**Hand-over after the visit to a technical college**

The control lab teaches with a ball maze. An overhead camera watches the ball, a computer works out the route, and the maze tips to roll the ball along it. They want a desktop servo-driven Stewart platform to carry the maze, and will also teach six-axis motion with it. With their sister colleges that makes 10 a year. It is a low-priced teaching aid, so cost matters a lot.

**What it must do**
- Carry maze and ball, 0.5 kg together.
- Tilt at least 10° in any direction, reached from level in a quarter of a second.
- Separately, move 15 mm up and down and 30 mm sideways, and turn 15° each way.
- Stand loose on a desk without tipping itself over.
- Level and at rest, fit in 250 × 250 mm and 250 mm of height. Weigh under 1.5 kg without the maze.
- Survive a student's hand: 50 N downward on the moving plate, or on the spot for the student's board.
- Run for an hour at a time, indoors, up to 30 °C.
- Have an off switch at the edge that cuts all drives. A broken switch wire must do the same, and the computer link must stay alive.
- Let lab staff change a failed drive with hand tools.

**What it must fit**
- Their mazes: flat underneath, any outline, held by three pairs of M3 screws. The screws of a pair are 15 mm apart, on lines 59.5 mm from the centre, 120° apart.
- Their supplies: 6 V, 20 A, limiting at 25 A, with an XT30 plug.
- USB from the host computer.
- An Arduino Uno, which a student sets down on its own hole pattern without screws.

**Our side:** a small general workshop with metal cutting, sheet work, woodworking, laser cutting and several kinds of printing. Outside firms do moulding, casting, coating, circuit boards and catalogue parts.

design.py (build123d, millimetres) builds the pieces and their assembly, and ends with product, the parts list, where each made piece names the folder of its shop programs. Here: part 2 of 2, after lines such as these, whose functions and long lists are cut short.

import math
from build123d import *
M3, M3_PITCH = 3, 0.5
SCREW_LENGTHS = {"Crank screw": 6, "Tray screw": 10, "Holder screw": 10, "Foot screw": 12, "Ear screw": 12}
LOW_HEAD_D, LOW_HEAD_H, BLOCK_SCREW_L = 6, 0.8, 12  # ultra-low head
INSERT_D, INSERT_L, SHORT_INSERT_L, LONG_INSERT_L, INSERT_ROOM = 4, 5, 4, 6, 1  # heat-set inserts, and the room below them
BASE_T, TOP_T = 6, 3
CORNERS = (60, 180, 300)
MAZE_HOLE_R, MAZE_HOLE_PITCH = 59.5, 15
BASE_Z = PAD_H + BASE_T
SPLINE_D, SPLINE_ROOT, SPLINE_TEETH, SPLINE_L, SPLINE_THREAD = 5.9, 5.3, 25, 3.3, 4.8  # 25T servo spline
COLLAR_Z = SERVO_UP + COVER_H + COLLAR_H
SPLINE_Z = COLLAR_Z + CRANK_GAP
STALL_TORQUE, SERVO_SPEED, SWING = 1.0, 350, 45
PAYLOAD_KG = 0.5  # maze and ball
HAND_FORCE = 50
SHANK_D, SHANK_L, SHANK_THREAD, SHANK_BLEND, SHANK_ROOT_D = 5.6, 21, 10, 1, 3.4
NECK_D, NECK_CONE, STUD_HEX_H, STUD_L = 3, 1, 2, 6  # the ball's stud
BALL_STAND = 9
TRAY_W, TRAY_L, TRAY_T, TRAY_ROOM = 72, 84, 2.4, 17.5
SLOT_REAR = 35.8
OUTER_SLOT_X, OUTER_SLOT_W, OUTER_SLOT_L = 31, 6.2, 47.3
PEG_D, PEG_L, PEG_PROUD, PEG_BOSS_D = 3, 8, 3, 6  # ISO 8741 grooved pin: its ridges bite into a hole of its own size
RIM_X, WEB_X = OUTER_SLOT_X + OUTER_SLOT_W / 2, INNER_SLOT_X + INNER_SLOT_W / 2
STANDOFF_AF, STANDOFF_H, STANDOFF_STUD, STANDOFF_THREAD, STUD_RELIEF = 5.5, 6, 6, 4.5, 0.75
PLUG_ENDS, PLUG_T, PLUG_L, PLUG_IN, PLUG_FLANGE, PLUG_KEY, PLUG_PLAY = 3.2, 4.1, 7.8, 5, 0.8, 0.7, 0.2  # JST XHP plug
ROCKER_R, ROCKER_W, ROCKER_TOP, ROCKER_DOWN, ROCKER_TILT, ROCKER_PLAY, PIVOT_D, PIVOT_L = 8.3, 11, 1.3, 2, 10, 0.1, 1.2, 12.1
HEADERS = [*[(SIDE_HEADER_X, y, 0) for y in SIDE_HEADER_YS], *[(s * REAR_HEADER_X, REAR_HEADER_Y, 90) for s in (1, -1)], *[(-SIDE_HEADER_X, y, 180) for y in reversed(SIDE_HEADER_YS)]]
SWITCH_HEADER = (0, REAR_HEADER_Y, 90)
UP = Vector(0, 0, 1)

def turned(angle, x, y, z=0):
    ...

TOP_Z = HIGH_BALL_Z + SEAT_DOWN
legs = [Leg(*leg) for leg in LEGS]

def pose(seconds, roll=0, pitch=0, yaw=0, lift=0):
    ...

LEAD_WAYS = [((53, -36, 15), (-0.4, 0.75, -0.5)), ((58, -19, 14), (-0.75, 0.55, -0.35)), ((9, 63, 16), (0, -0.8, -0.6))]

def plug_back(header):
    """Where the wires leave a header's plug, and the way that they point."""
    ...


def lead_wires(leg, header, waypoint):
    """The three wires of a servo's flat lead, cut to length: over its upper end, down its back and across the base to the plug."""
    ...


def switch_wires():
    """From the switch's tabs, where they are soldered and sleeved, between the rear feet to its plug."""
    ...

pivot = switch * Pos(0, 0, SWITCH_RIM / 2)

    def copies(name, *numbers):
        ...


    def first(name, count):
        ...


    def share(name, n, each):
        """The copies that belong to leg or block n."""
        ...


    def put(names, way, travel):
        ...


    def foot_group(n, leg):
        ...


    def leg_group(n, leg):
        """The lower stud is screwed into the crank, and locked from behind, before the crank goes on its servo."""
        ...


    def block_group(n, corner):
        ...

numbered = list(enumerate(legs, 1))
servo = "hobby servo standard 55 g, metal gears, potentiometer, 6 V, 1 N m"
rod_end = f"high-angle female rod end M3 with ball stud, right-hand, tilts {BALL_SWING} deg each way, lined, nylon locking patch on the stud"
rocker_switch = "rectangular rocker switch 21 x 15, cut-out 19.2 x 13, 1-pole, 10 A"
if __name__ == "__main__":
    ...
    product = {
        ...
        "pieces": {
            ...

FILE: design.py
            "Servo output": {"bought": servo, "material": "brass", "finish": "brass", "grams": 1.2,
                             "threads": [{"male": False, "d": M3, "pitch": M3_PITCH, "from": [0, 0, SPLINE_Z + SPLINE_L], "to": [0, 0, SPLINE_Z + SPLINE_L - SPLINE_THREAD]}]},
            "Rod end eye": {"bought": rod_end, "material": "zinc steel", "finish": "chrome", "grams": 4.5,
                            "threads": [{"male": False, "d": M3, "pitch": M3_PITCH, "from": [0, 0, SHANK_L], "to": [0, 0, SHANK_L - SHANK_THREAD]}]},
            "Rod end ball": {"bought": rod_end, "material": "case-hardened steel", "finish": "chrome", "grams": 2.9,
                             "threads": [{"male": True, "d": M3, "pitch": M3_PITCH, "from": [0, 0, -BALL_STAND - STUD_RELIEF], "to": [0, 0, -BALL_STAND - STUD_L]}]},
            "Controller module": {"bought": "Arduino Nano Every, controller module with pin strips, 5 V", "material": "FR4", "finish": "#0f6f78 plastic", "grams": 5},
            "Servo header": {"bought": "JST XH header S3B-XH-A, 3 pins, keyed, side entry, 3 A", "material": "pa66, brass pins", "finish": "natural white nylon", "grams": 0.4},
            "Servo plug": {"bought": "JST XH plug XHP-3, 3 contacts, keyed, 3 A", "material": "pa66, bronze contacts", "finish": "natural white nylon", "grams": 0.3},
            "Switch header": {"bought": "JST XH header S2B-XH-A, 2 pins, keyed, side entry, 3 A", "material": "pa66, brass pins", "finish": "natural white nylon", "grams": 0.3},
            "Switch plug": {"bought": "JST XH plug XHP-2, 2 contacts, keyed, 3 A", "material": "pa66, bronze contacts", "finish": "natural white nylon", "grams": 0.2},
            "Supply socket": {"bought": "DC power socket XT30PW-M, 6 V supply inlet, 15 A", "material": "pa6, brass contacts", "finish": "yellow plastic", "grams": 1.5},
            "Power switch body": {"bought": rocker_switch, "material": "pa66", "finish": "black plastic", "grams": 3},
            "Power switch rocker": {"bought": rocker_switch, "material": "pa66", "finish": "red plastic", "grams": 1},
            "Pad": {"bought": "self-adhesive rubber foot 12 x 3.5, 2 kg", "material": "rubber", "finish": "black rubber", "grams": 0.4},
            "Base washer": {"bought": "large washer ISO7093 M3, 9 x 0.8, zinc steel", "material": "mild steel", "finish": "zinc steel", "grams": 0.35},
            "Board standoff": {"bought": "male-female hexagon standoff M3 x 6 + 6, 5.5 across flats, brass", "material": "brass", "finish": "brass", "grams": 1.41,
                               "threads": [{"male": False, "d": M3, "pitch": M3_PITCH, "from": [0, 0, STANDOFF_H], "to": [0, 0, STANDOFF_H - STANDOFF_THREAD]},
                                           {"male": True, "d": M3, "pitch": M3_PITCH, "from": [0, 0, -STUD_RELIEF], "to": [0, 0, -STANDOFF_STUD]}]},
            "Tray peg": {"bought": f"grooved pin ISO8741 {PEG_D} x {PEG_L}, stainless", "material": "stainless steel", "finish": "stainless steel", "grams": 0.44},
            **{name: {"bought": "ISO4035 M3"} for name in ("Rod lock nut", "Stud lock nut")},
            # Every screw is locked by a nylon patch (DIN 267-28), as liquid thread lock would craze the acrylic.
            # Those that clamp plastic get 0.15 N m beyond the patch's drag, the crank screws 0.6.
            # The ball studs get 0.6 in the cranks, under a lock nut, and 0.3 in the blocks, on a locking patch.
            **{name: {"bought": f"ISO7380 M3x{length}, A2-70, nylon locking patch", "finish": "stainless steel"} for name, length in SCREW_LENGTHS.items()},
            "Block screw": {"bought": f"ultra-low head socket screw M3 x {BLOCK_SCREW_L}, head {LOW_HEAD_D} x {LOW_HEAD_H}, A2, nylon locking patch", "material": "stainless steel", "finish": "stainless steel", "grams": 0.7,
                            "threads": [{"male": True, "d": M3, "pitch": M3_PITCH, "from": [0, 0, -2 * M3_PITCH], "to": [0, 0, -BLOCK_SCREW_L]}]},
            **{name: {"bought": "ISO4032 M3"} for name in ("Ear nut", "Block nut")},
            **{name: {"bought": f"INSERT M3x{INSERT_L}"} for name in ("Foot insert", "Tray insert")},
            "Block insert": {"bought": f"INSERT M3x{LONG_INSERT_L}"},
            "Holder insert": {"bought": f"INSERT M3x{SHORT_INSERT_L}"},
        },
        "bodies": {
            "base": ["Base plate-1"],
            **{f"crank {n}": [f"Crank-{n}", f"Servo output-{n}", f"Crank screw-{n}", f"Rod end ball-{2 * n - 1}", f"Stud lock nut-{n}"] for n, _ in numbered},
            **{f"link {n}": [f"Rod-{n}", *share("Rod end eye", n, 2), *share("Rod lock nut", n, 2)] for n, _ in numbered},
            "platform": ["Top plate-1", *first("Corner block", 3), *first("Block screw", 6), *first("Block nut", 6), *first("Block insert", 6), *[f"Rod end ball-{2 * n}" for n, _ in numbered]],
            "switch rocker": ["Power switch rocker-1"],
        },
        "joins": [
            *[[name, "Base plate-1", "glue"] for name in first("Pad", 10)],
            *[[f"Servo case-{n}", f"Servo foot-{n}", "glue"] for n, _ in numbered],
            *[[name, "Tray-1", "press"] for name in first("Tray peg", 3)],
            # The knurled inserts are melted in with an iron, not pressed cold
            *[[name, f"Servo foot-{n}", "press"] for n, _ in numbered for name in share("Foot insert", n, 3)],
            *[[name, "Tray-1", "press"] for name in first("Tray insert", 4)],
            *[[f"Block insert-{n}", f"Corner block-{(n + 1) // 2}", "press"] for n, _ in numbered],
            *[[name, "Switch holder-1", "press"] for name in first("Holder insert", 2)],
            ["Power switch body-1", "Switch holder-1", "snap"],
            *[[name, "Controller board-1", "solder"] for name in [*first("Servo header", 6), "Switch header-1", "Supply socket-1", "Controller module-1"]],
            # A plug is no press fit: its sprung contacts grip the pins, and it pulls off by its flange
            *[[f"Servo plug-{n}", f"Servo header-{n}", "press"] for n, _ in numbered],
            ["Switch plug-1", "Switch header-1", "press"],
        ],
        "joints": [
            # The controller keeps each crank to its range. Every mix of the six ranges keeps the balls within their swing: the worst tilts a lower one 39.3 degrees, an upper one 30.4.
            *[{"name": f"servo {n}", "type": "hinge", "on": "base", "moves": f"crank {n}", "at": leg.shaft + leg.out * COLLAR_Z, "axis": leg.arm.cross(UP), "range": [-SWING, SWING]} for n, leg in numbered],
            *[{"name": f"lower ball {n}", "type": "ball", "on": f"crank {n}", "moves": f"link {n}", "at": leg.low, "axis": leg.out, "range": leg.ball_range(leg.out)} for n, leg in numbered],
            {"name": "upper ball 1", "type": "ball", "on": "link 1", "moves": "platform", "at": legs[0].high, "axis": legs[0].corner_out, "range": legs[0].ball_range(legs[0].corner_out)},
            {"name": "power switch", "type": "hinge", "on": "base", "moves": "switch rocker", "at": pivot.position, "axis": -UP, "range": [0, 2 * ROCKER_TILT],
             "holds_by": ["Power switch rocker-1", "Power switch body-1"]},
        ],
        # Upper balls 2 to 6 are the same joints as upper ball 1.
        "loops": [{"between": [f"link {n}", "platform"], "type": "ball", "at": leg.high, "axis": leg.corner_out} for n, leg in numbered[1:]],
        # A hobby servo is sold by its stall torque; a third of that is taken as lasting.
        "drives": [{"joint": f"servo {n}", "by": [f"Servo case-{n}", f"Servo output-{n}"], "rated": round(STALL_TORQUE / 3, 2), "peak": STALL_TORQUE, "speed": SERVO_SPEED, "brake": False} for n, _ in numbered],
        "tools": [{"on": "Top plate-1", "at": [0, 0, TOP_Z + TOP_T], "payload_kg": PAYLOAD_KG}],  # the middle of the maze, over the centre hole
        "carries": [{"on": ["Top plate-1"], "newtons": 9.81 * PAYLOAD_KG}],
        # Servo rail: 6 V from an outside supply of 20 A that limits at 25 A, through the XT30 socket, a 12 A fuse, a MOSFET that blocks a reversed supply
        #   and the MOSFET that the power switch works. Six stalled servos draw 12 A; a short on the rail draws twice that, and opens the fuse.
        # Power switch: at the rear rim, on two wires and a keyed plug to J8; it carries 5 mA. Switching off, or a broken wire, cuts all six drives.
        #   There are no brakes: only the gears' friction then holds the plate, which may sink until the rod ends lie on the cranks.
        # Logic rail: 5 V, 50 mA for the Arduino Nano Every, straight from the socket through a 0.5 A fuse, a diode and a low-drop regulator, or from the host's USB.
        # Servos 1 to 6: each holds its own H-bridge and potentiometer and stalls at 2 A. Its 24 AWG lead (pulse, plus, ground) is crimped into a keyed 3 A plug on header J2 to J7,
        #   behind a resettable 2 A fuse of its own (F2 to F7), which trips on a shorted lead or bridge. The pulses come from the Nano's A0, A3, D3, D2, D4 and D10 at 50 Hz.
        "cables": [*[core for lead in zip(legs, HEADERS, LEAD_WAYS + LEAD_WAYS[::-1]) for core in lead_wires(*lead)], *switch_wires()],
        "order": [
            {"put": ["Base plate-1"]},
            *[step for n, leg in numbered for step in (foot_group(n, leg), put([f"@servo unit {n}"], UP, 70))],
            put(first("Base washer", 18), -UP, 10),
            put(first("Foot screw", 18), -UP, 20),
            {"group": "controller", "steps": [
                {"put": ["Controller board-1"]},
                put([*first("Servo header", 6), "Switch header-1", "Supply socket-1", "Controller module-1"], UP, 10),
            ]},
            # The standoffs screw the board to the tray, so that the two go on the base as one.
            {"group": "tray", "steps": [
                {"put": ["Tray-1"]},
                put(first("Tray insert", 4), -UP, 10),
                put(first("Tray peg", 3), UP, 10),
                put(["@controller"], -UP, 20),
                put(first("Board standoff", 4), -UP, 15),
            ]},
            put(["@tray"], UP, 60),
            put(copies("Base washer", *range(19, 23)), -UP, 10),
            put(first("Tray screw", 4), -UP, 20),
            {"group": "switch", "steps": [
                {"put": ["Switch holder-1"]},
                put(first("Holder insert", 2), -UP, 10),
                put(["Power switch body-1", "Power switch rocker-1"], [0, 1, 0], 25),
            ]},
            put(["@switch"], [0, 1, 0], 30),
            put(copies("Base washer", 23, 24), -UP, 10),
            put(first("Holder screw", 2), -UP, 20),
            put(first("Pad", 10), -UP, 10),
            *[put([f"Servo plug-{n}"], plug_back(place)[1], PLUG_L) for n, place in enumerate(HEADERS, 1)],
            put(["Switch plug-1"], plug_back(SWITCH_HEADER)[1], PLUG_L),
            # The servos are driven to mid-travel first; a crank goes on within half a tooth of level, and the controller trims the rest.
            *[step for n, leg in numbered for step in (leg_group(n, leg), put([f"@leg {n}"], leg.out, 15), put([f"Crank screw-{n}"], leg.out, 15))],
            # One hand holds a block to its two upper studs; the other drives them in by turns, with a key through the balls.
            *[step for n, corner in enumerate(CORNERS, 1) for step in (block_group(n, corner), put([f"@block {n}"], turned(corner, 0, 1), 10))],
            put(["Top plate-1"], UP, 20),
            put(first("Block screw", 6), UP, 20),
        ],
        "show": [
            pose(0.7, lift=18),
            pose(0.8, lift=-15),
            pose(0.6, roll=11, lift=3),
            pose(0.6, pitch=11, lift=3),
            pose(0.6, roll=-11, lift=3),
            pose(0.6, pitch=-11, lift=3),
            pose(0.6, roll=11, lift=3),
            pose(0.6, yaw=12),
            pose(0.7, yaw=-12),
            pose(0.5),
        ],
        "spec": {
            "grams": 1200,
            "volts": 6,
            "loads": [  # a stalled servo, and a hand on the top plate or on the tray's rim
                {"joint": "servo 1", "newton_metres": STALL_TORQUE},
                {"on": "Top plate-1", "newtons": HAND_FORCE, "way": -UP, "at": [0, -MAZE_HOLE_R, TOP_Z + TOP_T]},
                {"on": "Tray-1", "newtons": HAND_FORCE, "way": -UP, "at": [RIM_X, SLOT_REAR - OUTER_SLOT_L / 2, BASE_Z + TRAY_ROOM + TRAY_T]},
            ],
        },
    }
